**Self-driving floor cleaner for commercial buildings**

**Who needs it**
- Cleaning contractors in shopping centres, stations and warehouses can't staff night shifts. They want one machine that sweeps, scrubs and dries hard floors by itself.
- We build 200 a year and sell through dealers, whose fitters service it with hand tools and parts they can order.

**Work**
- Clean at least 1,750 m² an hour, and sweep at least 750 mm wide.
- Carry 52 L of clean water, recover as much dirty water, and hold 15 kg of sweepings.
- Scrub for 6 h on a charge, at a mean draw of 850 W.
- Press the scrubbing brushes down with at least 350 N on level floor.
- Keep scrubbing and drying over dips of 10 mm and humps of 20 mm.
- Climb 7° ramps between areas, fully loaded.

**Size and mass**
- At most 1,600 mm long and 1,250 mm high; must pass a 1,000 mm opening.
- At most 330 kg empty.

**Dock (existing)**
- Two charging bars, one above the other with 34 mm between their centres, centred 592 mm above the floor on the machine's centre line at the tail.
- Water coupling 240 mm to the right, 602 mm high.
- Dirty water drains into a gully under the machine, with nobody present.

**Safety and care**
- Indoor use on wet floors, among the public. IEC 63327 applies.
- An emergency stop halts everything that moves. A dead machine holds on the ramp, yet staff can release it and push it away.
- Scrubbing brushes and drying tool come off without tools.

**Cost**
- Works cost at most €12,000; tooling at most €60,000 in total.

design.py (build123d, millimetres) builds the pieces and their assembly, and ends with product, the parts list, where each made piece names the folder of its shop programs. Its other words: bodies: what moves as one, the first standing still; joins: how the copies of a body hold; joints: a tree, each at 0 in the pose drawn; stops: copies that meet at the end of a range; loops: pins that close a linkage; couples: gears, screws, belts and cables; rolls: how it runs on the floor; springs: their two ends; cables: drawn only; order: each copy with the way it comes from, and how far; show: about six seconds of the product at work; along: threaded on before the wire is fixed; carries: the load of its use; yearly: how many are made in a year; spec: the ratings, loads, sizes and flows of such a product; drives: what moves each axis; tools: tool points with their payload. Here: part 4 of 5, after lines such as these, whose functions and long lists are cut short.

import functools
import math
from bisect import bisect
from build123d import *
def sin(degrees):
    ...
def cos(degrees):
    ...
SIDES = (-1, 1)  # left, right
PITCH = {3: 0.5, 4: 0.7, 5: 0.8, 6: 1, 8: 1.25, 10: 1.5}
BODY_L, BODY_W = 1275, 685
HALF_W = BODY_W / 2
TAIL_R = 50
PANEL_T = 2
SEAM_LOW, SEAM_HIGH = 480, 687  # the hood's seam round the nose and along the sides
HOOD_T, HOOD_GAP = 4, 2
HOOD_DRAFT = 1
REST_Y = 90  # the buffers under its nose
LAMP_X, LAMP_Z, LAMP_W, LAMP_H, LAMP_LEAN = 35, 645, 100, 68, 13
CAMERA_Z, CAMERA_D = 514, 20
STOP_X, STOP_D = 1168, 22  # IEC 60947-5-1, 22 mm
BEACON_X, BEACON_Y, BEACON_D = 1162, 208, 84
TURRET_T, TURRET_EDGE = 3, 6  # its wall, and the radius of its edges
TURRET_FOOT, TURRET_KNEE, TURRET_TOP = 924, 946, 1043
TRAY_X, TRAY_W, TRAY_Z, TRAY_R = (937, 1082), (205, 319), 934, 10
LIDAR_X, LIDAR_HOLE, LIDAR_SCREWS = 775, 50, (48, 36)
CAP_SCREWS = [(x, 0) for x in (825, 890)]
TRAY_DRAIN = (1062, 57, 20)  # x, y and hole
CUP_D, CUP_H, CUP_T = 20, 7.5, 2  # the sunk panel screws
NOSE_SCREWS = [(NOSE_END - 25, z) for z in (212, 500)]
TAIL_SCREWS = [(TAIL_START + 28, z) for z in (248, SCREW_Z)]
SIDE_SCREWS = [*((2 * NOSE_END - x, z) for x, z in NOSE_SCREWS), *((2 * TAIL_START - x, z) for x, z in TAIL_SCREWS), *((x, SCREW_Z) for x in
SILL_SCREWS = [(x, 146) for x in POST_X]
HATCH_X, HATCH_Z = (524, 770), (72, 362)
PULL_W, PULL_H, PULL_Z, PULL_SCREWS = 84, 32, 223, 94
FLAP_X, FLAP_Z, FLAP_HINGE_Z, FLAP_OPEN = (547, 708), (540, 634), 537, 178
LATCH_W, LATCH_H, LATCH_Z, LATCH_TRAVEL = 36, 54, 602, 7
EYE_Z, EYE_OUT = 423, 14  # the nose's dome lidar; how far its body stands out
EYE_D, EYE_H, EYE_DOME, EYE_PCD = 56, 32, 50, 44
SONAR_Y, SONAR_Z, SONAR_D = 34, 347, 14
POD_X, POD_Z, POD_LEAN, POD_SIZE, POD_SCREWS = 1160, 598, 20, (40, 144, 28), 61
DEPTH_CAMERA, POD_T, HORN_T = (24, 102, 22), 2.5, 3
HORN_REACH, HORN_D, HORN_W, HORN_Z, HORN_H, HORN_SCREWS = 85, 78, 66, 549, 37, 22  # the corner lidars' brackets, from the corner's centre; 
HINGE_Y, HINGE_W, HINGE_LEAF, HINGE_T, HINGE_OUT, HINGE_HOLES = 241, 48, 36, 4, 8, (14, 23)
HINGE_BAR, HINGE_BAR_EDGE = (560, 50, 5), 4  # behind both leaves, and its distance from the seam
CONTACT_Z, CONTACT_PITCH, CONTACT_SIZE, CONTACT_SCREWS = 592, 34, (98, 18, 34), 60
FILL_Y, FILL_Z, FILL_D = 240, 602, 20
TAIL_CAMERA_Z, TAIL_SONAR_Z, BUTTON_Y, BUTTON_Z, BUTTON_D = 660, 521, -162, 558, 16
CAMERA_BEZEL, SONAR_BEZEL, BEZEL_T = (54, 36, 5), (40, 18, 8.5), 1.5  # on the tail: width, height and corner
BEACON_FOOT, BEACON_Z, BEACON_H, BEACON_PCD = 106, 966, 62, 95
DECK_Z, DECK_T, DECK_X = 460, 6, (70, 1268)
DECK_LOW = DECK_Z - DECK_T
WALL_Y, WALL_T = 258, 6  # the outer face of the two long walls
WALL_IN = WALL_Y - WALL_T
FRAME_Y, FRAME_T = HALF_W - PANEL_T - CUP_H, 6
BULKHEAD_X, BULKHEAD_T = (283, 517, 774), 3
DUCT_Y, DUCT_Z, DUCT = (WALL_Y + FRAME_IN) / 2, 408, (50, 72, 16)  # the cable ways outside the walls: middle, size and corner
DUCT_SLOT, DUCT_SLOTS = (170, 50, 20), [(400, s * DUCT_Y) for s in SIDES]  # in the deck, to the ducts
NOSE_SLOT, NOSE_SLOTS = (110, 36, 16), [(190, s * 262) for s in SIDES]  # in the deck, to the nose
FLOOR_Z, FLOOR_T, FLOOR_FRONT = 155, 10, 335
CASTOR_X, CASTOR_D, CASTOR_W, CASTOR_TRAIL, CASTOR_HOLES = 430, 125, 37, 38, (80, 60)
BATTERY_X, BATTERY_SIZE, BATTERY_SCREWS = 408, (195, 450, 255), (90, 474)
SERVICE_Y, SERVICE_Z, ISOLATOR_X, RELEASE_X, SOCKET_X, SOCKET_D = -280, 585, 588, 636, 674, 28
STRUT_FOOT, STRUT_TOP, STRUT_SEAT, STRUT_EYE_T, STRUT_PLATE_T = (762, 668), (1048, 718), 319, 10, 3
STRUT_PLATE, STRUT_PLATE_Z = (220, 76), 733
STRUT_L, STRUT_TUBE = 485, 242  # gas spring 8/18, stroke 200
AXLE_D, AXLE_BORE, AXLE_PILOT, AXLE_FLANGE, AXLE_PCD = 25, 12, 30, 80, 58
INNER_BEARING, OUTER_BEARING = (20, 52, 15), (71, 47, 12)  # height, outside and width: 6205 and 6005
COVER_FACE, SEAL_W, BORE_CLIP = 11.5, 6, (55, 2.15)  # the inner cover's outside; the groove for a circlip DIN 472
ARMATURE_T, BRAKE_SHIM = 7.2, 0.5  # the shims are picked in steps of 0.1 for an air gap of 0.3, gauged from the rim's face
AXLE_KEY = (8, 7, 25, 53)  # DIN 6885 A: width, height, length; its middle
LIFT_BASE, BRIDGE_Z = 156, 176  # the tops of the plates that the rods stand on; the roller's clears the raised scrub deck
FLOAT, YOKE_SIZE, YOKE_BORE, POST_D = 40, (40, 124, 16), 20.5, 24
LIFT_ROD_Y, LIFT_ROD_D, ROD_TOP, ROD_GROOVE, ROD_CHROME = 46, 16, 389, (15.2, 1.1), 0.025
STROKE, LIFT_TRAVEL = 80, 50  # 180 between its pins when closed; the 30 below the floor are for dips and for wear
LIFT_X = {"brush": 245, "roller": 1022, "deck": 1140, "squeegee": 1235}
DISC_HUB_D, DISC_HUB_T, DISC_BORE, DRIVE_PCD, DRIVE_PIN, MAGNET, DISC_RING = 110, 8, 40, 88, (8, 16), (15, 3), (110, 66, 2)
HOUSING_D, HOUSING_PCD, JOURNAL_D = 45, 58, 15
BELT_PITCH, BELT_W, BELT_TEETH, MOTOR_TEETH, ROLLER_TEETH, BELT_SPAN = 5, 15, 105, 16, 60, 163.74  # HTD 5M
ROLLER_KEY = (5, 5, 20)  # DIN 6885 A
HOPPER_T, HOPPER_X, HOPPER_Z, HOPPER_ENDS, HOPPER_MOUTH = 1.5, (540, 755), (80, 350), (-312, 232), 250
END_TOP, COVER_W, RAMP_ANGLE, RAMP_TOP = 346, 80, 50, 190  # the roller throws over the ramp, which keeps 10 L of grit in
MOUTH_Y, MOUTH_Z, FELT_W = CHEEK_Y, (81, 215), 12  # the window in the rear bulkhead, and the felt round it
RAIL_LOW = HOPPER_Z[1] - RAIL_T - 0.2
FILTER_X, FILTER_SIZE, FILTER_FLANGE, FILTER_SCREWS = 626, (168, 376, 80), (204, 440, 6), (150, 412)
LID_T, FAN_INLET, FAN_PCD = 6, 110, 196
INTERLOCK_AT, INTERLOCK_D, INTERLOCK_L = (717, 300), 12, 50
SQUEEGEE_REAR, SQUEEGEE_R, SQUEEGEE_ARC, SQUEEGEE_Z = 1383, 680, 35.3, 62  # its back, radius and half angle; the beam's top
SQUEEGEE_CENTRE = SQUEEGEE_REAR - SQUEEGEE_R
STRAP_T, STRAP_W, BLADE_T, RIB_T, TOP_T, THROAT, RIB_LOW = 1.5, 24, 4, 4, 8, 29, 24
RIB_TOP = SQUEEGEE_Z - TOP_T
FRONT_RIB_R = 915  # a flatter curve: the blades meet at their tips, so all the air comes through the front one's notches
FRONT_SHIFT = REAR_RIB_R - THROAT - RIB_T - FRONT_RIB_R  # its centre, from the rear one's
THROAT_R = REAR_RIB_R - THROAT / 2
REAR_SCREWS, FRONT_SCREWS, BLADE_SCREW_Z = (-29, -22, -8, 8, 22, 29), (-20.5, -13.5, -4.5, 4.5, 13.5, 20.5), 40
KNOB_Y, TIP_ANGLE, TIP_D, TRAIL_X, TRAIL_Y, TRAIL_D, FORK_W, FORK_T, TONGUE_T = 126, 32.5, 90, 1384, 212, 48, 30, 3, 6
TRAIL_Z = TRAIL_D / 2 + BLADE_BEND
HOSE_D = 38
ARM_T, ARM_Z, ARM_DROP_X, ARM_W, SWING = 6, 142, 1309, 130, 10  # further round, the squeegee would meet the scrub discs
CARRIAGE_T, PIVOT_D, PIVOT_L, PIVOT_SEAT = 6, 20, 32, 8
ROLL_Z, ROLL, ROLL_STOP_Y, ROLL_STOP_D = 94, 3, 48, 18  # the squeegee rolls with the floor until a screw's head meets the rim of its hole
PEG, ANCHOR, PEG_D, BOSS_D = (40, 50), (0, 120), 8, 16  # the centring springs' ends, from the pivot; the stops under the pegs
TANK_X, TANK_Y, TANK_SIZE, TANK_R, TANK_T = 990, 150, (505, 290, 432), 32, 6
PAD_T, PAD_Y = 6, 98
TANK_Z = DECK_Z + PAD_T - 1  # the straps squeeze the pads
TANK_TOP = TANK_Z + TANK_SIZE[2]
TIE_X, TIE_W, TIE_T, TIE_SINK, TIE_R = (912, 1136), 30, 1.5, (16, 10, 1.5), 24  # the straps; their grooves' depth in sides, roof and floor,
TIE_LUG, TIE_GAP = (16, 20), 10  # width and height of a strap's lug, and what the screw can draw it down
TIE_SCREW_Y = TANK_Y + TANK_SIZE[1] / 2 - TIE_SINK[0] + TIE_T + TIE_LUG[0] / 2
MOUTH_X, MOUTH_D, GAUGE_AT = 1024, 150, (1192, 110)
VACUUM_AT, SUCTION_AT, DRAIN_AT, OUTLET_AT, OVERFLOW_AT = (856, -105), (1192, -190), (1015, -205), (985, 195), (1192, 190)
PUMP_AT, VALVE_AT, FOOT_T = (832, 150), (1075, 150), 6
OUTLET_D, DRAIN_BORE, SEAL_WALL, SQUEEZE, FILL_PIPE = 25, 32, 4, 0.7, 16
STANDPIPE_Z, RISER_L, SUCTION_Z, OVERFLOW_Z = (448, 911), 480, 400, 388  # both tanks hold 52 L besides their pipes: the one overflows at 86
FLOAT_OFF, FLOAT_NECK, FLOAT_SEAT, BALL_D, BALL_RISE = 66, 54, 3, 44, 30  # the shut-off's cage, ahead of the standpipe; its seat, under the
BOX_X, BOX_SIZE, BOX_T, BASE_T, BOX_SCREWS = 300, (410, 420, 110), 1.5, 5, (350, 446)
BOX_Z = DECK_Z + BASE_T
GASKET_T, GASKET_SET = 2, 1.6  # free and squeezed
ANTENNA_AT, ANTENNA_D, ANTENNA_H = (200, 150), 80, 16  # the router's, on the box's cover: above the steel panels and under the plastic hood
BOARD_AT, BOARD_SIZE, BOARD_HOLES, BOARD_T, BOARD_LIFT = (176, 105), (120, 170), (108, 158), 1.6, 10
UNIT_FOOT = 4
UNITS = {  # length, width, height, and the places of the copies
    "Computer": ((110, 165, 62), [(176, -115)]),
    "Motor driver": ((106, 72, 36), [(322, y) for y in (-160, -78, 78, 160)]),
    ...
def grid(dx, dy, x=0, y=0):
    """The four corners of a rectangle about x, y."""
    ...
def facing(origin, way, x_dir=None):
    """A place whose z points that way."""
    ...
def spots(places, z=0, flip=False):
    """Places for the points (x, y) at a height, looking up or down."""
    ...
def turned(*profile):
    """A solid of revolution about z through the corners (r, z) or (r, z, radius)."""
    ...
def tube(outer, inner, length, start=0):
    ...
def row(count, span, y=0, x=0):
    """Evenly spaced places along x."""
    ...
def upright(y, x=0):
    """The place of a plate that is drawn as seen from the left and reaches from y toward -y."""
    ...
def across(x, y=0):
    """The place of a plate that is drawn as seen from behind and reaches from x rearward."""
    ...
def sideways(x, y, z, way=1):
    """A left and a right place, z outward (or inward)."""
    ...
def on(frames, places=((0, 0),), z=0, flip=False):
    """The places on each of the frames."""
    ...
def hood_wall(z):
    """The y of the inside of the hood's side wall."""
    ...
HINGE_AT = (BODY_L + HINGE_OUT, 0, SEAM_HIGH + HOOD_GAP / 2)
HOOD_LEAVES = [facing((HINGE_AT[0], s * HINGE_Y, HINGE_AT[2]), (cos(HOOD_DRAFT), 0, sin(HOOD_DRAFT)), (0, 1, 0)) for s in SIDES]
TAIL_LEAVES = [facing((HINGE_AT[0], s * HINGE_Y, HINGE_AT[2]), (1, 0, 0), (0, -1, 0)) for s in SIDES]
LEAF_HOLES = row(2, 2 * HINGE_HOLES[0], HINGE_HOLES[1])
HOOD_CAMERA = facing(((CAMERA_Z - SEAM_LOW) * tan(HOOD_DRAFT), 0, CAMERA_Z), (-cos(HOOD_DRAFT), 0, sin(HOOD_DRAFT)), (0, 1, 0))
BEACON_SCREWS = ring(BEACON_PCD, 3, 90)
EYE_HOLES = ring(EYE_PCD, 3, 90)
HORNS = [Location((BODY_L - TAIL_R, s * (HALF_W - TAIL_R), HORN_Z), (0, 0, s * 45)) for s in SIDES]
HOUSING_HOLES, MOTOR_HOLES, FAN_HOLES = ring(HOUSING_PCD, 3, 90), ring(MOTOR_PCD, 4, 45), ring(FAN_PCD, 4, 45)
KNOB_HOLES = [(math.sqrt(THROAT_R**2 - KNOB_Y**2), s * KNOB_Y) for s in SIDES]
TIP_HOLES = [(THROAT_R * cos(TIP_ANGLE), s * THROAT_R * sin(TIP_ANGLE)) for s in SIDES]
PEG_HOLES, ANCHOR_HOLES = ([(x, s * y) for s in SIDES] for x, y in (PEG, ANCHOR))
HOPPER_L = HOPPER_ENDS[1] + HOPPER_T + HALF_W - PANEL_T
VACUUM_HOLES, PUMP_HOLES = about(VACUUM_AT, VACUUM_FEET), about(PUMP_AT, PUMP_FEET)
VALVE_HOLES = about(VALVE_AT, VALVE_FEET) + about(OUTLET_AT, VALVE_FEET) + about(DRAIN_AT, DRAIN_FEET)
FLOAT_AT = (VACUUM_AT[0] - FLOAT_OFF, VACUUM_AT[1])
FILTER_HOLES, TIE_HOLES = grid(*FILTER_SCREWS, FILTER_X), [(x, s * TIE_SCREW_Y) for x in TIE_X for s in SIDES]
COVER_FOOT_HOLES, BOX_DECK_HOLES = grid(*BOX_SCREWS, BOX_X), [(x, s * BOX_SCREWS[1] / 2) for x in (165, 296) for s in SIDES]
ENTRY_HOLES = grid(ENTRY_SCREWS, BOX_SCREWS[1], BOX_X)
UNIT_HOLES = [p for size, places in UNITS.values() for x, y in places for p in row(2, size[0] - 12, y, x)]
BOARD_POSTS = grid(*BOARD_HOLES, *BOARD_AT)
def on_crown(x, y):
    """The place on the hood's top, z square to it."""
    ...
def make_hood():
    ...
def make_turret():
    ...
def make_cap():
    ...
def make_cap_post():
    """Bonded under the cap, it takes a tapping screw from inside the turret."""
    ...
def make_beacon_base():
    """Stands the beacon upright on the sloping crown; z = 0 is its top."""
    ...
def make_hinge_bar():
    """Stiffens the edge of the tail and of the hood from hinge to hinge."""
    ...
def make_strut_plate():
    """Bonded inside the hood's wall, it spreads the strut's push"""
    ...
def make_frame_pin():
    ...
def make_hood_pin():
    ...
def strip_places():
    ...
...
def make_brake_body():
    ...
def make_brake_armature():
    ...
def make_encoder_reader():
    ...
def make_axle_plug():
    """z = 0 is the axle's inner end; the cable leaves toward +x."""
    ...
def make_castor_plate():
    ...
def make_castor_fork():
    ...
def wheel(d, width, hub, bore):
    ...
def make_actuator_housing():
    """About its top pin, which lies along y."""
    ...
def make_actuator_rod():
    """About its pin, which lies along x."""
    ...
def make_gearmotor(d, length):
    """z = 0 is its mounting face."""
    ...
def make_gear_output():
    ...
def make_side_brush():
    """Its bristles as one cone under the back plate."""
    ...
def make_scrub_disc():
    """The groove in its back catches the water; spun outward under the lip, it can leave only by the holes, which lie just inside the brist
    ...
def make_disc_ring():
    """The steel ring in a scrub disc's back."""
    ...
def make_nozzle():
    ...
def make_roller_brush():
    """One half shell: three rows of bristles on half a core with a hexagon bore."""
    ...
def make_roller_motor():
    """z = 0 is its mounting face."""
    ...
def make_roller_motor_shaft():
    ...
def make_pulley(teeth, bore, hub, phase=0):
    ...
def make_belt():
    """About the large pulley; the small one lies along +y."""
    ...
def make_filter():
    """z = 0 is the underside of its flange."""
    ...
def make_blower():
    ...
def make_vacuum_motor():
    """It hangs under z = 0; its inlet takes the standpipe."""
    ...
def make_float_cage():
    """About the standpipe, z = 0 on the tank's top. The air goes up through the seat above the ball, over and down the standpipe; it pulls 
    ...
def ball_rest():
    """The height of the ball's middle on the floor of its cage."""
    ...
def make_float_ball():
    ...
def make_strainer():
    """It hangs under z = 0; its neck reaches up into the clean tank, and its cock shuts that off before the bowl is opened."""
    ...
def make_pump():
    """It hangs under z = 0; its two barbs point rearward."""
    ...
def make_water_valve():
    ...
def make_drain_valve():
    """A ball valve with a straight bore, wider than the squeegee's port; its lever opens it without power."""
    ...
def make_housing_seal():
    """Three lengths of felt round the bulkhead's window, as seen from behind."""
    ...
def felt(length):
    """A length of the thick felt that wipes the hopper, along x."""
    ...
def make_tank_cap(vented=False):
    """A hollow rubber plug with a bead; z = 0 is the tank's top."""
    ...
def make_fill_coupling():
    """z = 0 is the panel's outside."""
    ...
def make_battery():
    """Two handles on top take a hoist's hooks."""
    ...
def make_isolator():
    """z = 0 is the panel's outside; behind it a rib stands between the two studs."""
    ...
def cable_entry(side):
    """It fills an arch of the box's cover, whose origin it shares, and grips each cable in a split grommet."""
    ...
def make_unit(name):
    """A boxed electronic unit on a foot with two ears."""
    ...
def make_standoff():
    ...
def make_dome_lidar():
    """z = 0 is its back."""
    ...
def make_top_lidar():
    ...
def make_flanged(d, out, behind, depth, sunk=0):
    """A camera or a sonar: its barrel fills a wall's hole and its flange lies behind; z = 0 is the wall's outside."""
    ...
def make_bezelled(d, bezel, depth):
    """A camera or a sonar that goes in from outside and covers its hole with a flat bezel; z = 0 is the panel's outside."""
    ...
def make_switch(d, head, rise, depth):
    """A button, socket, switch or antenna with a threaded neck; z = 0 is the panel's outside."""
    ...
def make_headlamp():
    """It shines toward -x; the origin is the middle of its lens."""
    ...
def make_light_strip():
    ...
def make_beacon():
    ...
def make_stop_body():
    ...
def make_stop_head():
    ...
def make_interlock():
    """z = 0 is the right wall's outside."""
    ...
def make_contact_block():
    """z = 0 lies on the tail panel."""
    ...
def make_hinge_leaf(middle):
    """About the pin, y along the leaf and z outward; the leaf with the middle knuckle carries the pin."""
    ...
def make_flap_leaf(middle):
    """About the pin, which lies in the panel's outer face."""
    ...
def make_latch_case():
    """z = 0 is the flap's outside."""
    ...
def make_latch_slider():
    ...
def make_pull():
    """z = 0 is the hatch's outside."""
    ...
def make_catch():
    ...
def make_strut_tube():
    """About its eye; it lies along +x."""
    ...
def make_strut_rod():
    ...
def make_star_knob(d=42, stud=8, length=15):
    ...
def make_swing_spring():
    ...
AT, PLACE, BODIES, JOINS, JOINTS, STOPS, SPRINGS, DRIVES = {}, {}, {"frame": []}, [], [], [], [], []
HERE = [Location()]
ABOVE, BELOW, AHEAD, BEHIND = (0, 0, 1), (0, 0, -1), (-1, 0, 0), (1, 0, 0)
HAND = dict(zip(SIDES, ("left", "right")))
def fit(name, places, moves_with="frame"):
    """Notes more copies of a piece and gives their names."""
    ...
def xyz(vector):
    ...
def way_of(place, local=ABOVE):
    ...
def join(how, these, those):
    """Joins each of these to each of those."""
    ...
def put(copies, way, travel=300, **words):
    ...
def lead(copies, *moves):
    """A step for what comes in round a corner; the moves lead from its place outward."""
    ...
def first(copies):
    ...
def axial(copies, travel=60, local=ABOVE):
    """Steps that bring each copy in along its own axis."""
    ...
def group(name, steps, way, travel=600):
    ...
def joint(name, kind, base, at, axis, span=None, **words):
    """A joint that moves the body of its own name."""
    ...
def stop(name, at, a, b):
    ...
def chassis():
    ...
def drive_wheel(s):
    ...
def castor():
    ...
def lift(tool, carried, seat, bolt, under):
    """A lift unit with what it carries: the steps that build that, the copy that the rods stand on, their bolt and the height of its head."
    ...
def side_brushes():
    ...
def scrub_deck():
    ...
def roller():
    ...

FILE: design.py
def squeegee():
    """The steps for its lift and swinging arm, and for the squeegee itself."""
    name, swing, carriage_body = "squeegee roll", "squeegee swing", "squeegee float"
    pivot, base, arc, front = (spots([(x, 0)], z) for x, z in ((LIFT_X["squeegee"], ARM_Z), (LIFT_X["squeegee"], LIFT_BASE), (SQUEEGEE_CENTRE, 0), (SQUEEGEE_CENTRE + FRONT_SHIFT, 0)))
    roll = [facing((ARM_DROP_X - PIVOT_SEAT, 0, ROLL_Z), BEHIND)]
    carriage, arm, carrier = fit("Carriage", on(base, z=-CARRIAGE_T), carriage_body), fit("Swing arm", pivot, swing), fit("Squeegee carrier", pivot, name)
    pin, roll_pin = join("weld", fit("Pivot pin", pivot, carriage_body), carriage), join("weld", fit("Pivot pin", roll, name), carrier)
    hubs, bushes = join("weld", fit("Pivot hub", pivot + roll, swing), arm), []
    for hub in hubs:
        bushes += join("press", fit("Pivot bush", [PLACE[hub], *on([PLACE[hub]], z=-PIVOT_L, flip=True)], swing), [hub])
    bosses = join("weld", fit("Swing stop", on(pivot, PEG_HOLES), swing), arm)
    pegs, anchors = fit("Shoulder screw", on(base, PEG_HOLES), swing), fit("Shoulder screw", on(base, ANCHOR_HOLES), carriage_body)
    limit = fit("Shoulder screw", [facing((ARM_DROP_X, ROLL_STOP_Y, ROLL_Z), AHEAD)], name)
    clip, roll_clip = (fit("Pivot circlip", on(place, z=-PIVOT_L - 2.85), moves_with) for place, moves_with in ((pivot, carriage_body), (roll, name)))
    hanger = lift("squeegee", first(carriage) + put(pin, BELOW, 30) + axial(anchors), carriage[0], "Rod bolt", -CARRIAGE_T)
    steps = first(arm) + axial(hubs[::-1], 10, BELOW) + axial(bosses, 20) + axial(bushes[::-1], 20) + axial(pegs)
    steps += group("squeegee carrier", first(carrier) + put(roll_pin, AHEAD, 20), BEHIND, 60) + put(roll_clip, AHEAD, 8) + axial(limit, 30)
    hanger += group("swing arm", steps, BELOW, 100) + put(clip, BELOW, 30)
    for s, boss in zip(SIDES, bosses):
        a, b = (Vector(LIFT_X["squeegee"] + x, s * y, LIFT_BASE + 6) for x, y in (ANCHOR, PEG))
        way = (b - a).normalized()
        spring = fit("Swing spring", [facing(a + way * PEG_D / 2, way)], carriage_body)
        SPRINGS.append({"copy": spring[0], "from": [carriage_body, xyz(a + way * PEG_D / 2)], "to": [swing, xyz(b - way * PEG_D / 2)]})
        hanger += put(spring, (way.Y * s, -way.X * s, 0), 12)
        stop(swing, s * SWING, boss, carriage[0])
    joint(swing, "hinge", carriage_body, pivot[0].position, ABOVE, [-SWING, SWING])
    # Its weight hangs level under the pin; on the floor it leans as the floor does
    joint(name, "hinge", swing, roll[0].position, BEHIND, [-ROLL, ROLL], after={"squeegee lift": LIFT_TRAVEL}, holds_by="load")
    for s in SIDES:
        stop(name, s * ROLL, limit[0], arm[0])
    top = fit("Squeegee top", on(arc, z=RIB_TOP), name)
    ribs = join("weld", fit("Front rib", front, name) + fit("Rear rib", arc, name), top)
    forks = [Location((TRAIL_X, s * TRAIL_Y, TRAIL_Z)) for s in SIDES]
    steps = first(top) + put(ribs[:1], BELOW, 60) + put(ribs[1:], BELOW, 60)
    tongues = fit("Fork top", on(forks, z=SQUEEGEE_Z - TRAIL_Z), name)
    steps += put(join("weld", fit("Suction stub", on(arc, [(THROAT_R, 0)], SQUEEGEE_Z), name) + tongues, top), ABOVE, 80)
    for fork, tongue in zip(forks, tongues):
        steps += put(join("weld", fit("Fork cheek", [fork * upright(y) for y in (-FORK_W / 2, FORK_W / 2 + FORK_T)], name), [tongue]), BELOW, 60)
    for side, centre, way, radius, angles in (("Front", front, -1, FRONT_RIB_R - BLADE_T - STRAP_T - 0.02, FRONT_SCREWS), ("Rear", arc, 1, SQUEEGEE_R, REAR_SCREWS)):
        steps += put(fit(f"{side} blade", centre, name), BELOW, 70) + put(fit(f"{side} strap", centre, name), BELOW, 70)
        steps += axial(fit("Blade screw", [centre[0] * on_arc(radius, angle, BLADE_SCREW_Z, way) for angle in angles], name), 20)
    for s, fork, tip in zip(SIDES, forks, on(arc, TIP_HOLES, SQUEEGEE_Z)):
        axle = [fork * facing((0, 0, 0), (0, s, 0))]
        wheel_steps = first(fit("Trail wheel", axle, f"{HAND[s]} trail wheel")) + axial(fit("Trail sleeve", on(axle, z=-FORK_W / 2), name), 40)
        steps += group(f"{HAND[s]} trail wheel", wheel_steps, BEHIND, 60) + axial(fit("Trail bolt", on(axle, z=FORK_W / 2 + FORK_T), name)) + axial(fit("Trail nut", on(axle, z=-FORK_W / 2 - FORK_T, flip=True), name), 20)
        steps += put(fit("Tip roller", [tip], f"{HAND[s]} tip roller"), ABOVE, 30) + axial(fit("Shoulder screw", [tip], name))
        joint(f"{HAND[s]} trail wheel", "hinge", name, fork.position, (0, -1, 0))
        joint(f"{HAND[s]} tip roller", "hinge", name, tip.position, ABOVE)
    return hanger, group("squeegee", steps, BEHIND, 250) + axial(fit("Star knob", on(arc, KNOB_HOLES, SQUEEGEE_Z + ARM_T), name))


def under_deck():
    steps, past_lip = [], ((0, 0, -170), (60, 0, 0), (0, 0, -330))
    for kind, at in (("Vacuum motor", VACUUM_AT), ("Pump", PUMP_AT), ("Water valve", VALVE_AT), ("Drain valve", DRAIN_AT), ("Strainer", OUTLET_AT)):
        steps += lead(fit(kind, spots([at], DECK_LOW)), *past_lip)
    # Their screws go in from below, so the tanks stay in place when one is changed
    steps += lead(fit("Cage screw", spots(VACUUM_HOLES, DECK_LOW - FOOT_T, True)) + fit("Deck screw", spots(PUMP_HOLES + VALVE_HOLES, DECK_LOW - FOOT_T, True)), *past_lip)
    catch = [facing((sum(HOPPER_X) / 2, WALL_IN, PULL_Z), (0, -1, 0), BEHIND)]
    steps += put(fit("Magnet catch", catch), BELOW) + axial(fit("Catch screw", on(catch, row(2, 40), -WALL_T, True)))
    switch = sideways(INTERLOCK_AT[0], WALL_Y, INTERLOCK_AT[1])[1:]
    return steps + axial(fit("Interlock", switch), 40) + axial(fit("Interlock nut", switch + on(switch, z=-WALL_T, flip=True)), 35)


def dust_seals():
    """Felt shuts the way from the roller's housing through the hopper to the filter, so the blower draws under the skirts."""
    (x0, x1), thick, bulkhead = HOPPER_X, BULKHEAD_X[2] - HOPPER_X[1], ["Rear bulkhead-1"]
    steps = put(join("glue", fit("Housing seal", [across(BULKHEAD_X[2] + BULKHEAD_T)]), bulkhead), BEHIND, 60)
    uprights = [facing((BULKHEAD_X[2], s * (MOUTH_Y + FELT_W / 2), (MOUTH_Z[0] + RAIL_LOW) / 2), AHEAD, ABOVE) for s in SIDES]
    steps += axial(join("glue", fit("Mouth seal", uprights), bulkhead), 30)
    steps += put(join("glue", fit("Cover seal", spots([((x0 + x1) / 2, FELT_W / 2 - WALL_IN)], END_TOP + HOPPER_T)), ["Left wall-1"]), (0, 1, 0), 30)
    end = facing(((BULKHEAD_X[1] + BULKHEAD_T + x1 + thick) / 2, WALL_IN, RAIL_LOW - FELT_W / 2), (0, -1, 0), BEHIND)
    return steps + axial(join("glue", fit("End seal", [end]), ["Right wall-1"]), 30)


def on_deck():
    lid, battery = DECK_Z + FILTER_FLANGE[2], [Location((BATTERY_X, 0, FLOOR_Z + FLOOR_T))]
    steps = put(fit("Battery", battery), ABOVE, 400) + axial(fit("Battery screw", on(battery, grid(*BATTERY_SCREWS), 4)), 320)
    face = lambda x: [facing((x, SERVICE_Y, SERVICE_Z), (0, -1, 0), BEHIND)]
    steps += axial(fit("Isolator", face(ISOLATOR_X)), 60, BELOW) + axial(fit("Isolator nut", face(ISOLATOR_X)))
    for kind, x, nut in (("Release key", RELEASE_X, "Button nut"), ("Charging socket", SOCKET_X, "Socket nut")):
        steps += axial(fit(kind, face(x)), 80) + axial(fit(nut, on(face(x), z=-BULKHEAD_T, flip=True)))
    for kind, z, clear in (("Filter", DECK_Z, FILTER_SIZE[2] + 4), ("Filter lid", lid, 10)):
        steps += lead(fit(kind, spots([(FILTER_X, 0)], z)), (0, 0, clear), (0, 20, 0), (0, 0, 250))  # past the isolator's studs
    steps += axial(fit("Lid knob", spots(FILTER_HOLES, lid + LID_T)))
    blower = spots([(FILTER_X, 0)], lid + LID_T)
    steps += put(fit("Blower", blower), ABOVE) + axial(fit("Blower screw", on(blower, FAN_HOLES, 3)), 120)
    electrics = first(fit("Base plate", spots([(BOX_X, 0)], DECK_Z)))
    electrics += put([name for kind, (_, places) in UNITS.items() for name in fit(kind, spots(places, BOX_Z))], ABOVE, 100) + axial(fit("Unit screw", spots(UNIT_HOLES, BOX_Z + UNIT_FOOT)), 100)
    electrics += axial(fit("Standoff", spots(BOARD_POSTS, BOX_Z))) + put(fit("Controller board", spots([BOARD_AT], BOX_Z + BOARD_LIFT)), ABOVE, 100)
    electrics += axial(fit("Board screw", spots(BOARD_POSTS, BOX_Z + BOARD_LIFT + BOARD_T)))
    steps += group("electrics", electrics, ABOVE, 200) + axial(fit("Cage screw", spots(BOX_DECK_HOLES, BOX_Z)))
    rim = spots([(BOX_X, 0)], BOX_Z + GASKET_SET)
    steps += put(fit("Box gasket", spots([(BOX_X, 0)], BOX_Z)), ABOVE, 150) + put(fit("Left entry", rim) + fit("Right entry", rim), ABOVE, 150)
    steps += axial(fit("Entry screw", spots(ENTRY_HOLES, BOX_Z + GASKET_SET + 4)), 130)
    cover = fit("Box cover", rim)
    ends = join("weld", fit("Box end", [rim[0] * across(x) for x in (-BOX_SIZE[0] / 2, BOX_SIZE[0] / 2 - BOX_T)]), cover)
    seat = on(rim, in_box([ANTENNA_AT]), BOX_SIZE[2] + BOX_T)
    antenna = axial(fit("Antenna", seat)) + axial(fit("Button nut", on(seat, z=-BOX_T, flip=True)))
    return steps + group("box cover", first(cover) + put(ends, BELOW, 130) + antenna, ABOVE, 200) + axial(fit("Unit screw", spots(COVER_FOOT_HOLES, BOX_Z + GASKET_SET + BOX_T)), 130)


def tanks():
    steps = put(join("glue", fit("Tank pad", spots([(TANK_X, s * TANK_Y + k * PAD_Y) for s in SIDES for k in SIDES], DECK_Z)), ["Main deck-1"]), ABOVE)
    floor, roof = lambda at: spots([at], TANK_Z), lambda at: spots([at], TANK_TOP, True)
    for s, kind in zip(SIDES, ("Dirty tank", "Clean tank")):
        vessel = fit(kind, floor((TANK_X, s * TANK_Y)))
        grommet = lambda name, place: join("press", fit(f"{name} grommet", place), vessel)
        at, z = (SUCTION_AT, SUCTION_Z) if s < 0 else (OVERFLOW_AT, OVERFLOW_Z)
        seal, gauge = grommet("Pipe", floor(at)), grommet("Fill", roof((GAUGE_AT[0], s * GAUGE_AT[1])))
        inside = first(vessel) + axial(seal + gauge, 30, BELOW) + put(join("press", fit("Riser", spots([at], z)), seal), BELOW, 450)
        inside += put(join("press", fit("Level sensor", [PLACE[gauge[0]]]), gauge), ABOVE, 40)
        if s < 0:
            seals, neck = grommet("Pipe", floor(VACUUM_AT) + roof(VACUUM_AT)), grommet("Float", roof(FLOAT_AT))
            inside += axial(seals + neck + grommet("Pipe", floor(DRAIN_AT)), 30, BELOW) + put(join("press", fit("Standpipe", spots([VACUUM_AT], STANDPIPE_Z[0])), seals), BELOW, 480)
            cage, ball = join("press", fit("Float cage", spots([VACUUM_AT], TANK_TOP)), neck), fit("Float ball", spots([FLOAT_AT], TANK_TOP + ball_rest()), "float ball")
            inside += put(cage + ball, ABOVE, 100)
            joint("float ball", "slide", "frame", PLACE[ball[0]].position, ABOVE, [0, BALL_RISE], holds_by="load")
            for rise in (0, BALL_RISE):
                stop("float ball", rise, ball[0], cage[0])
        else:
            inside += axial(grommet("Drain", floor(OUTLET_AT)) + grommet("Fill", [facing((TANK_X + TANK_SIZE[0] / 2, FILL_Y, FILL_Z), AHEAD)]), 30, BELOW)
        inside += put(join("press", fit("Vented cap" if s > 0 else "Tank cap", spots([(MOUTH_X, s * TANK_Y)], TANK_TOP)), vessel), ABOVE, 60)
        steps += group(kind.lower(), inside, ABOVE, 450)
    for x in TIE_X:
        strap = fit("Tank strap", spots([(x, 0)], DECK_Z))
        lugs = join("weld", fit("Strap lug", spots([(x, s * TIE_SCREW_Y) for s in SIDES], DECK_Z + TIE_GAP)), strap)
        steps += group(f"strap {x}", first(strap) + put(lugs, BELOW, 30), ABOVE, 450)
    return steps + axial(fit("Strap screw", spots(TIE_HOLES, DECK_Z + TIE_GAP + TIE_LUG[1])), 450)


def sunk_screws(panel, holes, sides=SIDES):
    """The steps that weld a panel's cups on, and those that screw it to the frame."""
    places = [sideways(x, FRAME_Y, z)[s > 0] for x, z in holes for s in sides]
    return axial(join("weld", fit("Screw cup", places), panel), 20, BELOW), axial(fit("Panel screw", on(places, z=CUP_T)))


def lidar(seat, screw, thickness):
    """A dome lidar whose back lies on the seat."""
    return axial(fit("Dome lidar", [seat]), 80) + axial(fit(screw, on([seat], EYE_HOLES, -thickness, True)), 30)


def nose():
    panel = fit("Nose panel", HERE)
    cups, screws = sunk_screws(panel, NOSE_SCREWS)
    steps = first(panel) + cups + axial(join("weld", fit("Eye bracket", [facing((PANEL_T, 0, EYE_Z), BEHIND, (0, 1, 0))]), panel))
    steps += lidar(facing((EYE_H - EYE_OUT, 0, EYE_Z), AHEAD, (0, -1, 0)), "Unit screw", PANEL_T)
    steps += put(join("glue", fit("Sonar", [facing((0, s * SONAR_Y, SONAR_Z), AHEAD) for s in SIDES]), panel), BEHIND, 40)
    steps += put(join("glue", fit("Hood buffer", spots([(PANEL_T + 6, s * REST_Y) for s in SIDES], SEAM_LOW + HOOD_GAP)), panel), BEHIND, 40)
    for s, place in zip(SIDES, strip_places()):
        steps += put(join("glue", fit("Light strip", [place]), panel), (cos(45), -s * sin(45), 0), 60)
    return group("nose", steps, AHEAD, 400) + screws


def hinge_bar(leaves, wall):
    """The place behind a wall, midway between two hinge leaves."""
    return on([Location((0, HINGE_Y, 0)) * leaves[0]], z=-HINGE_OUT - wall - HINGE_BAR[2])


def tail():
    panel = fit("Tail panel", HERE)
    cups, screws = sunk_screws(panel, TAIL_SCREWS)
    outside = lambda y, z: [facing((BODY_L, y, z), BEHIND, (0, 1, 0))]
    steps = first(panel) + cups + put(join("weld", fit("Hinge bar", hinge_bar(TAIL_LEAVES, PANEL_T)), panel), AHEAD, 30)
    steps += put(join("glue", fit("Tail sonar", outside(0, TAIL_SONAR_Z)) + fit("Tail camera", outside(0, TAIL_CAMERA_Z)), panel), BEHIND, 40)
    for kind, nut, place in (("Start button", "Button nut", outside(BUTTON_Y, BUTTON_Z)), ("Fill coupling", "Coupling nut", outside(FILL_Y, FILL_Z))):
        steps += axial(fit(kind, place), 70) + axial(fit(nut, on(place, z=-PANEL_T, flip=True)))
    contacts = outside(0, CONTACT_Z)
    steps += axial(fit("Contact block", contacts)) + axial(fit("Contact screw", on(contacts, row(2, CONTACT_SCREWS), -PANEL_T, True)))
    for s, corner, tail_leaf, hood_leaf in zip(SIDES, HORNS, TAIL_LEAVES, HOOD_LEAVES):
        pod = [facing((POD_X, s * HALF_W, POD_Z), (0, s, 0), (cos(POD_LEAN), 0, sin(POD_LEAN)))]
        steps += group(f"{HAND[s]} pod", first(fit("Pod", pod)) + axial(fit("Depth camera", on(pod, z=0.1)), 30, BELOW), (0, s, 0), 50)
        steps += axial(fit("Tapping screw", on(pod, [(0, k * POD_SCREWS) for k in SIDES], -PANEL_T, True)), 30)
        steps += axial(fit("Horn", [corner]), 60, BEHIND) + axial(fit("Horn screw", [corner * horn_hole(k * HORN_SCREWS) for k in SIDES]), 30)
        for nut in fit("Horn nut", on([corner * horn_hole(k * HORN_SCREWS, TAIL_R + HORN_T + 0.24) for k in SIDES], flip=True)):
            steps += lead([nut], way_of(PLACE[nut]) * 7, (0, 0, -40))
        steps += lidar(corner * Location((HORN_REACH, 0, EYE_H), (0, 180, 0)), "Catch screw", HORN_H - EYE_H)
        steps += put(fit("Hinge fixed leaf", [tail_leaf]) + fit("Hinge moving leaf", [hood_leaf], "hood"), BEHIND, 30)
    steps += axial(fit("Tail hinge screw", on(TAIL_LEAVES, LEAF_HOLES, HINGE_T - HINGE_OUT)))
    return group("tail", steps, BEHIND, 300) + screws


def side_panel(s):
    panel = fit(f"{HAND[s].title()} panel", [upright(HALF_W if s > 0 else PANEL_T - HALF_W)])
    cups, screws = sunk_screws(panel, SIDE_SCREWS, [s])
    sills = [sideways(x, FRAME_Y, z)[s > 0] for x, z in SILL_SCREWS]
    steps, inward = first(panel) + cups + axial(join("weld", fit("Screw boss", sills), panel), 20, BELOW), (0, -s, 0)
    if s < 0:
        pin, latch = (facing((sum(FLAP_X) / 2, -HALF_W, z), (0, -1, 0), BEHIND) for z in (FLAP_HINGE_Z, LATCH_Z))
        flap, catch = fit("Flap", [PLACE[panel[0]]], "flap"), fit("Flap stop", [Location((FLAP_X[0] + 26, 2 * PANEL_T - HALF_W, FLAP_Z[1]), (90, 0, 0))])
        leaves = join("weld", fit("Flap fixed leaf", [pin * Rotation(0, 0, 180)]), panel) + join("weld", fit("Flap moving leaf", [pin], "flap"), flap)
        bolt = join("glue", fit("Latch case", [latch], "flap"), flap) + fit("Latch slider", [latch], "latch")
        steps += put(leaves, inward, 20) + put(join("weld", catch, panel), inward, 20) + put(flap, (0, s, 0), 30) + put(bolt, inward, 30)
        joint("flap", "hinge", "frame", pin.position, BEHIND, [0, FLAP_OPEN], after={"latch": LATCH_TRAVEL}, holds_by=[bolt[1], panel[0]])  # open, it hangs against the panel
        joint("latch", "slide", "flap", latch.position, BELOW, [0, LATCH_TRAVEL], holds_by=bolt[::-1])
        stop("flap", 0, flap[0], catch[0])
        stop("latch", 0, bolt[1], bolt[0])
        stop("latch", LATCH_TRAVEL, bolt[1], bolt[0])
    return group(f"{HAND[s]} panel", steps, (0, s, 0), 100) + screws + axial(fit("Sill screw", on(sills, z=CUP_H + PANEL_T)))


def hood():
    shell, turret = fit("Hood", HERE, "hood"), fit("Turret", HERE, "hood")
    steps = first(shell) + put(join("glue", fit("Hinge bar", hinge_bar(HOOD_LEAVES, HOOD_T + 0.1), "hood"), shell), AHEAD, 30)
    steps += put(join("glue", fit("Headlamp", [Location((LAMP_X, 0, LAMP_Z))], "hood"), shell), AHEAD, 80) + axial(join("glue", fit("Hood camera", [HOOD_CAMERA], "hood"), shell), 40, BELOW)
    button = [on_crown(STOP_X, 0)]
    steps += axial(fit("Stop button", button, "hood") + fit("Stop button head", button, "stop button")) + axial(fit("Stop button nut", on(button, z=-HOOD_T - 0.1, flip=True), "hood"))
    beacon, top = [Location((BEACON_X, BEACON_Y, BEACON_Z))], spots([(LIDAR_X, 0)], TURRET_TOP)
    steps += axial(join("glue", fit("Beacon base", beacon, "hood"), shell)) + axial(fit("Beacon", beacon, "hood")) + axial(fit("Beacon screw", on(beacon, BEACON_SCREWS, 3), "hood"), 80)
    mast = first(join("glue", turret, shell)) + axial(fit("Top lidar", top, "hood")) + axial(fit("Lidar screw", on(top, grid(*LIDAR_SCREWS), -TURRET_T, True), "hood"))
    cap, posts = fit("Cap", HERE, "hood"), spots(CAP_SCREWS, TURRET_TOP)
    mast += group("cap", first(cap) + put(join("glue", fit("Cap post", posts, "hood"), cap), BELOW, 60), ABOVE, 100) + axial(fit("Tapping screw", on(posts, z=-TURRET_T, flip=True), "hood"))
    mast += axial(join("press", fit("Tray plug", spots([TRAY_DRAIN[:2]], TRAY_Z), "hood"), turret))
    steps += group("turret", mast, BELOW, 650)
    (ax, az), (bx, bz), feet = STRUT_FOOT, STRUT_TOP, []
    for s in SIDES:
        tube_body, rod_body, inward, y = f"{HAND[s]} strut", f"{HAND[s]} strut rod", (0, -s, 0), s * (STRUT_SEAT - STRUT_EYE_T / 2 - 0.1)
        pad = fit("Strut plate", [facing((bx, s * (hood_wall(STRUT_PLATE_Z) - 0.1), STRUT_PLATE_Z), (0, -s * cos(HOOD_DRAFT), -sin(HOOD_DRAFT)), BEHIND)], "hood")
        upper, lower = ([sideways(x, STRUT_SEAT, z, -1)[s > 0]] for x, z in (STRUT_TOP, STRUT_FOOT))
        steps += group(f"{HAND[s]} strut plate", first(join("glue", pad, shell)) + put(join("weld", fit("Hood pin", upper, "hood"), pad), inward, 20), inward, 60)
        down = Vector(ax - bx, 0, az - bz).normalized()
        strut = fit("Strut tube", [facing((bx, y, bz), (0, 1, 0), down)], tube_body) + fit("Strut rod", [facing((ax, y, az), (0, 1, 0), -down)], rod_body)
        steps += put(strut, inward, 40) + axial(fit("E-clip", on(upper, z=STRUT_EYE_T + 0.45), "hood"), 20, (0, 1, 0))
        feet += axial(fit("Frame pin", lower), 40, BELOW) + axial(fit("E-clip", on(lower, z=STRUT_EYE_T + 0.45)), 20, (0, 1, 0))
        SPRINGS.append({"copy": strut[1], "from": [tube_body, xyz(Vector(ax, y, az) - down * (STRUT_L - STRUT_TUBE))], "to": ["frame", [ax, y, az]]})
        joint(tube_body, "hinge", "hood", (bx, y, bz), (0, 1, 0))
        joint(rod_body, "slide", tube_body, (ax, y, az), down, [0, STRUT_L - math.dist(STRUT_FOOT, STRUT_TOP)])
    joint("hood", "hinge", "frame", HINGE_AT, (0, 1, 0), [0, HOOD_OPEN])  # its weight keeps it shut; the struts hold it open at the end of their stroke
    joint("stop button", "slide", "hood", button[0].position, -way_of(button[0]), [0, 5], holds_by=["Stop button head-1", "Stop button-1"])
    stop("hood", 0, shell[0], "Hood buffer-1")
    return group("hood", steps, Vector(-0.03, 0, 1).normalized()) + axial(fit("Hinge screw", on(HOOD_LEAVES, LEAF_HOLES, HINGE_T - HINGE_OUT), "hood")) + feet


def hopper():
    middle, rear = sum(HOPPER_X) / 2, HOPPER_ENDS[1] + HOPPER_T
    pan, back = (fit(kind, [Location((middle, rear, 0))], "hopper") for kind in ("Hopper pan", "Hopper back"))
    ends = join("weld", fit("Hopper end", [upright(y, middle) for y in (HOPPER_ENDS[0], rear)], "hopper"), pan + back)
    hatch, grip = join("weld", fit("Hatch", [upright(PANEL_T - HALF_W)], "hopper"), pan + back), [facing((sum(HATCH_X) / 2, -HALF_W, PULL_Z), (0, -1, 0), BEHIND)]
    nuts = join("press", fit("Pull nut", on(grip, row(2, PULL_SCREWS), -PANEL_T, True), "hopper"), hatch)
    ramp = join("weld", fit("Hopper ramp", [facing((HOPPER_X[1] - 3.5, 0, HOPPER_Z[0] + HOPPER_T), (-sin(RAMP_ANGLE), 0, -cos(RAMP_ANGLE)), (-cos(RAMP_ANGLE), 0, sin(RAMP_ANGLE)))
                                            * Location((0, 0, -HOPPER_T))], "hopper"), ends)
    cover = join("weld", fit("Hopper cover", spots([(middle, HOPPER_ENDS[0] - HOPPER_T)], END_TOP), "hopper"), pan + back + ends[:1])
    steps = first(pan) + put(ends, ABOVE) + put(ramp, ABOVE) + put(back, ABOVE) + put(cover, ABOVE, 30) + group("hatch", first(hatch) + axial(nuts, 10), (0, -1, 0), 40)
    steps += axial(fit("Pull", grip, "hopper")) + axial(fit("Pull screw", on(grip, row(2, PULL_SCREWS), 2), "hopper"))
    joint("hopper", "slide", "frame", (middle, 0, HOPPER_Z[1]), (0, -1, 0), [0, HOPPER_L], comes_out=True, holds_by=["Magnet catch-1", ends[1]])
    stop("hopper", 0, ends[1], "Magnet catch-1")
    return group("hopper", steps, (0, -1, 0), HOPPER_L + 30)

def strut_angle(length):
    """The angle at the hood's hinge between the two pins of a strut of that length."""
    a, b = (math.dist(p, HINGE_AT[::2]) for p in (STRUT_FOOT, STRUT_TOP))
    return math.degrees(math.acos((a * a + b * b - length**2) / (2 * a * b)))


HOOD_OPEN = math.floor(strut_angle(STRUT_L) - strut_angle(math.dist(STRUT_FOOT, STRUT_TOP)))
ORDER = chassis() + castor() + drive_wheel(-1) + drive_wheel(1) + dust_seals() + under_deck()
(brush_unit, brushes), (deck_unit, scrub_discs), (hanger, wiper) = side_brushes(), scrub_deck(), squeegee()
ORDER += brush_unit + roller() + hanger + deck_unit + on_deck() + tanks() + nose() + tail() + hood() + side_panel(-1) + side_panel(1) + hopper() + brushes + scrub_discs + wiper

SCREWS = {  # standard, thread and length
    "Axle screw": ("ISO4017", 8, 16), "Cover screw": ("ISO7380", 5, 16), "Brake screw": ("ISO4762", 5, 20), "Armature screw": ("ISO4762", 4, 8), "Reader screw": ("ISO4762", 3, 12),
    "Castor bolt": ("ISO4017", 8, 12), "Battery screw": ("ISO4762", 8, 12), "Actuator bolt": ("ISO4762", 8, 45), "Rod bolt": ("ISO4017", 8, 20),
    "Post bolt": ("ISO4017", 8, 100), "Cage screw": ("ISO7380", 6, 12), "Bush screw": ("ISO7380", 4, 12), "Gearmotor screw": ("ISO4762", 5, 12), "Hub screw": ("ISO4762", 6, 16),
    "Brush bolt": ("ISO4017", 6, 16), "Shell screw": ("ISO4762", 6, 20), "Skirt screw": ("ISO7380", 4, 10), "Housing screw": ("ISO7380", 4, 10), "Motor screw": ("ISO7380", 5, 10),
    "Blade screw": ("ISO7380", 4, 10), "Trail bolt": ("ISO4017", 6, 45), "Deck screw": ("ISO7380", 5, 12), "Strap screw": ("ISO4762", 6, 40), "Catch screw": ("ISO7380", 4, 12),
    "Entry screw": ("ISO7380", 4, 10), "Blower screw": ("ISO7380", 5, 8), "Unit screw": ("ISO7380", 4, 8), "Foot screw": ("ISO7380", 4, 6), "Board screw": ("ISO7380", 3, 6),
    "Lidar screw": ("ISO7380", 3, 8), "Contact screw": ("ISO7380", 5, 10), "Horn screw": ("ISO7380", 4, 12), "Panel screw": ("ISO7380", 6, 8), "Sill screw": ("ISO7380", 6, 16),
    "Pull screw": ("ISO7380", 4, 8), "Hinge screw": ("ISO7380", 5, 16), "Tail hinge screw": ("ISO7380", 5, 12), "Tapping screw": ("TAPPING", 4.2, 13), "Beacon screw": ("TAPPING", 2.9, 9.5)}
WITH_LOCK_NUT = ("Actuator bolt", "Trail bolt", "Horn screw")
BLACKENED = ("Panel screw", "Sill screw", "Cover screw", "Pull screw", "Brush bolt")


def copies(name, piece=None):
    piece = piece or make_screw(*SCREWS[name])
    return [place * piece for place in AT[name]]


if __name__ == "__main__":
    assembly = Compound(children=[
        *copies("Main deck", make_main_deck()),  # Main deck
        *copies("Left wall", make_left_wall()),  # Left wall
        *copies("Right wall", make_right_wall()),  # Right wall
        *copies("Front bulkhead", make_front_bulkhead()),  # Front bulkhead
        *copies("Middle bulkhead", make_middle_bulkhead()),  # Middle bulkhead
        *copies("Rear bulkhead", make_rear_bulkhead()),  # Rear bulkhead
        *copies("Battery floor", make_battery_floor()),  # Battery floor
        *copies("Hopper rail", make_hopper_rail()),  # Hopper rail
        *copies("Outrigger", make_outrigger()),  # Outrigger
        *copies("Side frame", make_side_frame()),  # Side frame
        *copies("Strut spacer", make_strut_spacer()),  # Strut spacer
        *copies("Service panel", make_service_panel()),  # Service panel
        *copies("Actuator lug", make_actuator_lug()),  # Actuator lug
        *copies("Duct trim", make_edge_trim(DUCT, BULKHEAD_T)),  # Duct trim
        *copies("Deck trim", make_edge_trim(DUCT_SLOT, DECK_T)),  # Deck trim
        *copies("Nose trim", make_edge_trim(NOSE_SLOT, DECK_T)),  # Nose trim
        *copies("Castor plate", make_castor_plate()),  # Castor plate
        *copies("Castor fork", make_castor_fork()),  # Castor fork
        *copies("Castor wheel", wheel(CASTOR_D, CASTOR_W, 39.6, 12.1)),  # Castor wheel
        *copies("Castor bolt"),  # Castor bolt
        *copies("Axle", make_axle()),  # Axle
        *copies("Stator carrier", make_stator_carrier()),  # Stator carrier
        *copies("Stator", make_stator()),  # Stator
        *copies("Rim", make_rim()),  # Rim
        *copies("Magnet ring", make_magnet_ring()),  # Magnet ring
        *copies("Tyre", make_tyre()),  # Tyre
        *copies("Inner cover", make_inner_cover()),  # Inner cover
        *copies("Outer cover", make_outer_cover()),  # Outer cover
        *copies("Wheel seal", tube(INNER_BEARING[1] + 0.2, 29.8, SEAL_W)),  # Wheel seal
        *copies("Encoder ring", tube(78, 70.05, 7)),  # Encoder ring
        *copies("Inner bearing inner ring", make_inner_ring(AXLE_D, *INNER_BEARING[1:])),  # Inner bearing inner ring
        *copies("Inner bearing outer ring", make_outer_ring(AXLE_D, *INNER_BEARING[1:])),  # Inner bearing outer ring
        *copies("Outer bearing inner ring", make_inner_ring(AXLE_D, *OUTER_BEARING[1:])),  # Outer bearing inner ring
        *copies("Outer bearing outer ring", make_outer_ring(AXLE_D, *OUTER_BEARING[1:])),  # Outer bearing outer ring
        *copies("Axle key", make_key(AXLE_KEY)),  # Axle key
        *copies("Axle circlip", make_circlip(AXLE_D)),  # Axle circlip
        *copies("Bore circlip", make_bore_circlip()),  # Bore circlip
        *copies("Brake", make_brake_body()),  # Brake
        *copies("Brake armature", make_brake_armature()),  # Brake armature
        *copies("Brake shim", tube(8, 4.05, BRAKE_SHIM)),  # Brake shim
        *copies("Encoder reader", make_encoder_reader()),  # Encoder reader
        *copies("Reader screw"),  # Reader screw
        *copies("Brake screw"),  # Brake screw
        *copies("Armature screw"),  # Armature screw
        *copies("Cover screw"),  # Cover screw
        *copies("Axle plug", make_axle_plug()),  # Axle plug
        *copies("Axle screw"),  # Axle screw
        *copies("Housing seal", make_housing_seal()),  # Housing seal
        *copies("Mouth seal", felt(RAIL_LOW - MOUTH_Z[0])),  # Mouth seal
        *copies("Cover seal", felt(HOPPER_X[1] - HOPPER_X[0] - 2 * HOPPER_T)),  # Cover seal
        *copies("End seal", felt(BULKHEAD_X[2] - BULKHEAD_X[1] - BULKHEAD_T)),  # End seal
        *copies("Vacuum motor", make_vacuum_motor()),  # Vacuum motor
        *copies("Pump", make_pump()),  # Pump
        *copies("Water valve", make_water_valve()),  # Water valve
        *copies("Drain valve", make_drain_valve()),  # Drain valve
        *copies("Strainer", make_strainer()),  # Strainer
        *copies("Cage screw"),  # Cage screw
        *copies("Deck screw"),  # Deck screw
        *copies("Magnet catch", make_catch()),  # Magnet catch
        *copies("Catch screw"),  # Catch screw
        *copies("Interlock", make_interlock()),  # Interlock
        *copies("Interlock nut", make_nut(INTERLOCK_D, 18, 6)),  # Interlock nut
        *copies("Brush beam", make_brush_beam()),  # Brush beam
        *copies("Brush gearmotor", make_gearmotor(70, 170)),  # Brush gearmotor
        *copies("Brush gearmotor shaft", make_gear_output()),  # Brush gearmotor shaft
        *copies("Gearmotor screw"),  # Gearmotor screw
        *copies("Side brush", make_side_brush()),  # Side brush
        *copies("Brush hub", make_brush_hub()),  # Brush hub
        *copies("Brush bolt"),  # Brush bolt
        *copies("Hub washer", tube(22, 6.6, 2)),  # Hub washer
        *copies("Hub screw"),  # Hub screw
        *copies("Lift cage", make_lift_cage()),  # Lift cage
        *copies("Guide bush", make_guide_bush()),  # Guide bush
        *copies("Yoke", make_yoke()),  # Yoke
        *copies("Guide rod", make_guide_rod()),  # Guide rod
        *copies("Short rod", make_short_rod()),  # Short rod
        *copies("Rod circlip", make_circlip(LIFT_ROD_D)),  # Rod circlip
        *copies("Actuator", make_actuator_housing()),  # Actuator
        *copies("Actuator rod", make_actuator_rod()),  # Actuator rod
        *copies("Bush screw"),  # Bush screw
        *copies("Actuator bolt"),  # Actuator bolt
        *copies("Actuator nut", make_nut(8, 13, 9.2)),  # Actuator nut
        *copies("Rod bolt"),  # Rod bolt
        *copies("Yoke pin", tube(8, 5, YOKE_SIZE[0])),  # Yoke pin
        *copies("Scrub deck", make_scrub_deck()),  # Scrub deck
        *copies("Nozzle", make_nozzle()),  # Nozzle
        *copies("Nozzle nut", make_nut(10, 16, 5)),  # Nozzle nut
        *copies("Long skirt", make_long_skirt()),  # Long skirt
        *copies("Long strip", make_long_strip()),  # Long strip
        *copies("Skirt screw"),  # Skirt screw
        *copies("Short skirt", make_short_skirt()),  # Short skirt
        *copies("Short strip", make_short_strip()),  # Short strip
        *copies("Disc gearmotor", make_gearmotor(82, 200)),  # Disc gearmotor
        *copies("Disc gearmotor shaft", make_gear_output()),  # Disc gearmotor shaft
        *copies("Scrub disc", make_scrub_disc()),  # Scrub disc
        *copies("Disc ring", make_disc_ring()),  # Disc ring
        *copies("Disc hub", make_disc_hub()),  # Disc hub
        *copies("Drive pin", make_dowel(*DRIVE_PIN)),  # Drive pin
        *copies("Disc magnet", rod(MAGNET[0], 0, MAGNET[1])),  # Disc magnet
        *copies("Deck post", make_deck_post()),  # Deck post
        *copies("Firm spring", make_firm_spring()),  # Firm spring
        *copies("Post bolt"),  # Post bolt
        *copies("Carriage", make_carriage()),  # Carriage
        *copies("Swing arm", make_swing_arm()),  # Swing arm
        *copies("Squeegee carrier", make_squeegee_carrier()),  # Squeegee carrier
        *copies("Pivot pin", make_pivot_pin()),  # Pivot pin
        *copies("Pivot hub", make_pivot_hub()),  # Pivot hub
        *copies("Pivot bush", turned((10, -15), (11.54, -15), (11.54, 0), (15, 0), (15, 1.5), (10, 1.5))),  # Pivot bush
        *copies("Swing stop", make_swing_stop()),  # Swing stop
        *copies("Shoulder screw", make_shoulder_screw()),  # Shoulder screw
        *copies("Pivot circlip", make_circlip(PIVOT_D)),  # Pivot circlip
        *copies("Swing spring", make_swing_spring()),  # Swing spring
        *copies("Squeegee top", make_squeegee_top()),  # Squeegee top
        *copies("Front rib", make_front_rib()),  # Front rib
        *copies("Rear rib", make_rear_rib()),  # Rear rib
        *copies("Fork top", make_fork_top()),  # Fork top
        *copies("Suction stub", make_suction_stub()),  # Suction stub
        *copies("Fork cheek", make_fork_cheek()),  # Fork cheek
        *copies("Front blade", make_front_blade()),  # Front blade
        *copies("Front strap", make_front_strap()),  # Front strap
        *copies("Blade screw"),  # Blade screw
        *copies("Rear blade", make_rear_blade()),  # Rear blade
        *copies("Rear strap", make_rear_strap()),  # Rear strap
        *copies("Trail wheel", wheel(TRAIL_D, 26, 29.4, 10.1)),  # Trail wheel
        *copies("Trail sleeve", tube(10, 6.4, FORK_W)),  # Trail sleeve
        *copies("Trail bolt"),  # Trail bolt
        *copies("Trail nut", make_nut(6, 10, 7)),  # Trail nut
        *copies("Tip roller", make_tip_roller()),  # Tip roller
        *copies("Star knob", make_star_knob()),  # Star knob
        *copies("Shroud", make_shroud()),  # Shroud
        *copies("Lip bar", make_lip_bar()),  # Lip bar
        *copies("Roller bridge", make_roller_bridge()),  # Roller bridge
        *copies("Left cheek", make_left_cheek()),  # Left cheek
        *copies("Right cheek", make_right_cheek()),  # Right cheek
        *copies("Roller shaft", make_roller_shaft()),  # Roller shaft
        *copies("Roller brush", make_roller_brush()),  # Roller brush
        *copies("Shell screw"),  # Shell screw
        *copies("Bearing housing", make_bearing_housing()),  # Bearing housing
        *copies("Roller bearing inner ring", make_inner_ring(JOURNAL_D, 35, 11)),  # Roller bearing inner ring
        *copies("Roller bearing outer ring", make_outer_ring(JOURNAL_D, 35, 11)),  # Roller bearing outer ring
        *copies("Housing screw"),  # Housing screw
        *copies("Lip", make_lip()),  # Lip
        *copies("Roller motor", make_roller_motor()),  # Roller motor
        *copies("Roller motor shaft", make_roller_motor_shaft()),  # Roller motor shaft
        *copies("Motor screw"),  # Motor screw
        *copies("Roller key", make_key(ROLLER_KEY)),  # Roller key
        *copies("Roller pulley", make_pulley(ROLLER_TEETH, JOURNAL_D + 0.02, 50)),  # Roller pulley
        *copies("Set screw", rod(4, -5, 0)),  # Set screw
        *copies("Motor pulley", make_pulley(MOTOR_TEETH, 8, 17, 180 / MOTOR_TEETH)),  # Motor pulley
        *copies("Belt", make_belt()),  # Belt
        *copies("Belt guard", make_belt_guard()),  # Belt guard
        *copies("Foot screw"),  # Foot screw
        *copies("Battery", make_battery()),  # Battery
        *copies("Battery screw"),  # Battery screw
        *copies("Isolator", make_isolator()),  # Isolator
        *copies("Isolator nut", make_nut(STOP_D, 27, 5)),  # Isolator nut
        *copies("Release key", make_switch(BUTTON_D, 20, 14, 30)),  # Release key
        *copies("Charging socket", make_switch(SOCKET_D, 40, 12, 40)),  # Charging socket
        *copies("Socket nut", make_nut(SOCKET_D, 34, 5)),  # Socket nut
        *copies("Filter", make_filter()),  # Filter
        *copies("Filter lid", make_filter_lid()),  # Filter lid
        *copies("Lid knob", make_star_knob(32, 6, 20)),  # Lid knob
        *copies("Blower", make_blower()),  # Blower
        *copies("Blower screw"),  # Blower screw
        *copies("Base plate", make_base_plate()),  # Base plate
        *copies("Computer", make_unit("Computer")),  # Computer
        *copies("Motor driver", make_unit("Motor driver")),  # Motor driver
        *copies("Brake release", make_unit("Brake release")),  # Brake release
        *copies("Contactor", make_unit("Contactor")),  # Contactor
        *copies("Fuse block", make_unit("Fuse block")),  # Fuse block
        *copies("Safety relay", make_unit("Safety relay")),  # Safety relay
        *copies("Converter", make_unit("Converter")),  # Converter
        *copies("Router", make_unit("Router")),  # Router
        *copies("Unit screw"),  # Unit screw
        *copies("Standoff", make_standoff()),  # Standoff
        *copies("Controller board", make_controller_board()),  # Controller board
        *copies("Board screw"),  # Board screw
        *copies("Box cover", make_box_cover()),  # Box cover
        *copies("Box end", make_box_end()),  # Box end
        *copies("Antenna", make_switch(BUTTON_D, ANTENNA_D, ANTENNA_H, 15)),  # Antenna
        *copies("Box gasket", make_box_gasket()),  # Box gasket
        *copies("Left entry", cable_entry(-1)),  # Left entry
        *copies("Right entry", cable_entry(1)),  # Right entry
        *copies("Entry screw"),  # Entry screw
        *copies("Tank pad", make_tank_pad()),  # Tank pad
        *copies("Dirty tank", make_dirty_tank()),  # Dirty tank
        *copies("Drain grommet", make_grommet(OUTLET_D)),  # Drain grommet
        *copies("Pipe grommet", make_grommet(HOSE_D)),  # Pipe grommet
        *copies("Standpipe", make_standpipe()),  # Standpipe
        *copies("Riser", make_riser()),  # Riser
        *copies("Float cage", make_float_cage()),  # Float cage
        *copies("Float ball", make_float_ball()),  # Float ball
        *copies("Float grommet", make_grommet(FLOAT_NECK)),  # Float grommet
        *copies("Tank cap", make_tank_cap()),  # Tank cap
        *copies("Fill grommet", make_grommet(FILL_PIPE)),  # Fill grommet
        *copies("Level sensor", turned((0, -18), (14, -18), (14, -2), (FILL_PIPE / 2, -2), (FILL_PIPE / 2, 16), (0, 16))),  # Level sensor
        *copies("Clean tank", make_clean_tank()),  # Clean tank
        *copies("Vented cap", make_tank_cap(vented=True)),  # Vented cap
        *copies("Tank strap", make_tank_strap()),  # Tank strap
        *copies("Strap lug", make_strap_lug()),  # Strap lug
        *copies("Strap screw"),  # Strap screw
        *copies("Nose panel", make_nose_panel()),  # Nose panel
        *copies("Screw cup", make_screw_cup()),  # Screw cup
        *copies("Panel screw"),  # Panel screw
        *copies("Eye bracket", make_eye_bracket()),  # Eye bracket
        *copies("Dome lidar", make_dome_lidar()),  # Dome lidar
        *copies("Sonar", make_flanged(SONAR_D, 0, PANEL_T, 20)),  # Sonar
        *copies("Hood buffer", block(-6, -20, -20, 6, 20, 0)),  # Hood buffer
        *copies("Light strip", make_light_strip()),  # Light strip
        *copies("Tail panel", make_tail_panel()),  # Tail panel
        *copies("Hinge bar", make_hinge_bar()),  # Hinge bar
        *copies("Tail camera", make_bezelled(CAMERA_D, CAMERA_BEZEL, 22)),  # Tail camera
        *copies("Tail sonar", make_bezelled(SONAR_D, SONAR_BEZEL, 20)),  # Tail sonar
        *copies("Start button", make_switch(BUTTON_D, 20, 3, 22)),  # Start button
        *copies("Button nut", make_nut(BUTTON_D, 19, 4)),  # Button nut
        *copies("Fill coupling", make_fill_coupling()),  # Fill coupling
        *copies("Coupling nut", make_nut(FILL_D, 24, 5)),  # Coupling nut
        *copies("Contact block", make_contact_block()),  # Contact block
        *copies("Contact screw"),  # Contact screw
        *copies("Pod", make_pod()),  # Pod
        *copies("Depth camera", block(-DEPTH_CAMERA[0] / 2, -DEPTH_CAMERA[1] / 2, 0, DEPTH_CAMERA[0] / 2, DEPTH_CAMERA[1] / 2, DEPTH_CAMERA[2], 2)),  # Depth camera
        *copies("Tapping screw"),  # Tapping screw
        *copies("Horn", make_horn()),  # Horn
        *copies("Horn screw"),  # Horn screw
        *copies("Horn nut", make_nut(4, 7, 5)),  # Horn nut
        *copies("Hinge fixed leaf", make_hinge_leaf(False)),  # Hinge fixed leaf
        *copies("Hinge moving leaf", make_hinge_leaf(True)),  # Hinge moving leaf
        *copies("Tail hinge screw"),  # Tail hinge screw
        *copies("Hood", make_hood()),  # Hood
        *copies("Turret", make_turret()),  # Turret
        *copies("Headlamp", make_headlamp()),  # Headlamp
        *copies("Hood camera", make_flanged(CAMERA_D, -0.5, HOOD_T + 0.2, 26, 5)),  # Hood camera
        *copies("Stop button", make_stop_body()),  # Stop button
        *copies("Stop button head", make_stop_head()),  # Stop button head
        *copies("Stop button nut", tube(29, STOP_D, 6)),  # Stop button nut
        *copies("Beacon base", make_beacon_base()),  # Beacon base
        *copies("Beacon", make_beacon()),  # Beacon
        *copies("Beacon screw"),  # Beacon screw
        *copies("Top lidar", make_top_lidar()),  # Top lidar
        *copies("Lidar screw"),  # Lidar screw
        *copies("Cap", make_cap()),  # Cap
        *copies("Cap post", make_cap_post()),  # Cap post
        *copies("Tray plug", turned((0, 0), (7.5, 0), (7.5, -6), (9.5, -6), (10.8, -3.6), (10.4, -3), (10.4, 0), (12, 0), (12, 1.5), (0, 2))),  # Tray plug
        *copies("Strut plate", make_strut_plate()),  # Strut plate
        *copies("Hood pin", make_hood_pin()),  # Hood pin
        *copies("Strut tube", make_strut_tube()),  # Strut tube
        *copies("Strut rod", make_strut_rod()),  # Strut rod
        *copies("E-clip", make_e_clip()),  # E-clip
        *copies("Frame pin", make_frame_pin()),  # Frame pin
        *copies("Hinge screw"),  # Hinge screw
        *copies("Left panel", make_left_panel()),  # Left panel
        *copies("Screw boss", make_screw_boss()),  # Screw boss
        *copies("Flap", make_flap()),  # Flap
        *copies("Flap stop", make_flap_stop()),  # Flap stop
        *copies("Flap fixed leaf", make_flap_leaf(False)),  # Flap fixed leaf
        *copies("Flap moving leaf", make_flap_leaf(True)),  # Flap moving leaf
        *copies("Latch case", make_latch_case()),  # Latch case
        *copies("Latch slider", make_latch_slider()),  # Latch slider
        *copies("Sill screw"),  # Sill screw
        *copies("Right panel", make_right_panel()),  # Right panel
        *copies("Hopper pan", make_hopper_pan()),  # Hopper pan
        *copies("Hopper back", make_hopper_back()),  # Hopper back
        *copies("Hopper end", make_hopper_end()),  # Hopper end
        *copies("Hopper ramp", make_hopper_ramp()),  # Hopper ramp
        *copies("Hopper cover", make_hopper_cover()),  # Hopper cover
        *copies("Hatch", make_hatch()),  # Hatch
        *copies("Pull nut", make_clinch_nut()),  # Pull nut
        *copies("Pull", make_pull()),  # Pull
        *copies("Pull screw"),  # Pull screw
    ])


# ================================================================ The pieces
def made(material, finish, *names):
    return {name: {"folder": name.lower().replace(" ", "_"), "material": material, "finish": finish} for name in names}


def bought(text, material, finish, grams, *threads, **words):
    return {"bought": text, "material": material, "finish": finish, "grams": grams, **({"threads": [t for some in threads for t in some]} if threads else {}), **words}


def threads(d, places, start, end, male=False, pitch=None):
    return [{"male": male, "d": d, "pitch": pitch or PITCH[d], "from": xyz((x, y, start)), "to": xyz((x, y, end))} for x, y in places]


def neck(d, pitch, length=14):
    return threads(d, MIDDLE, 0, -length, True, pitch)


def ring_nut(d, pitch, high, grams):
    return bought(f"panel nut M{d} x {pitch}", "brass", "nickel", grams, threads(d, MIDDLE, 0, high, pitch=pitch))
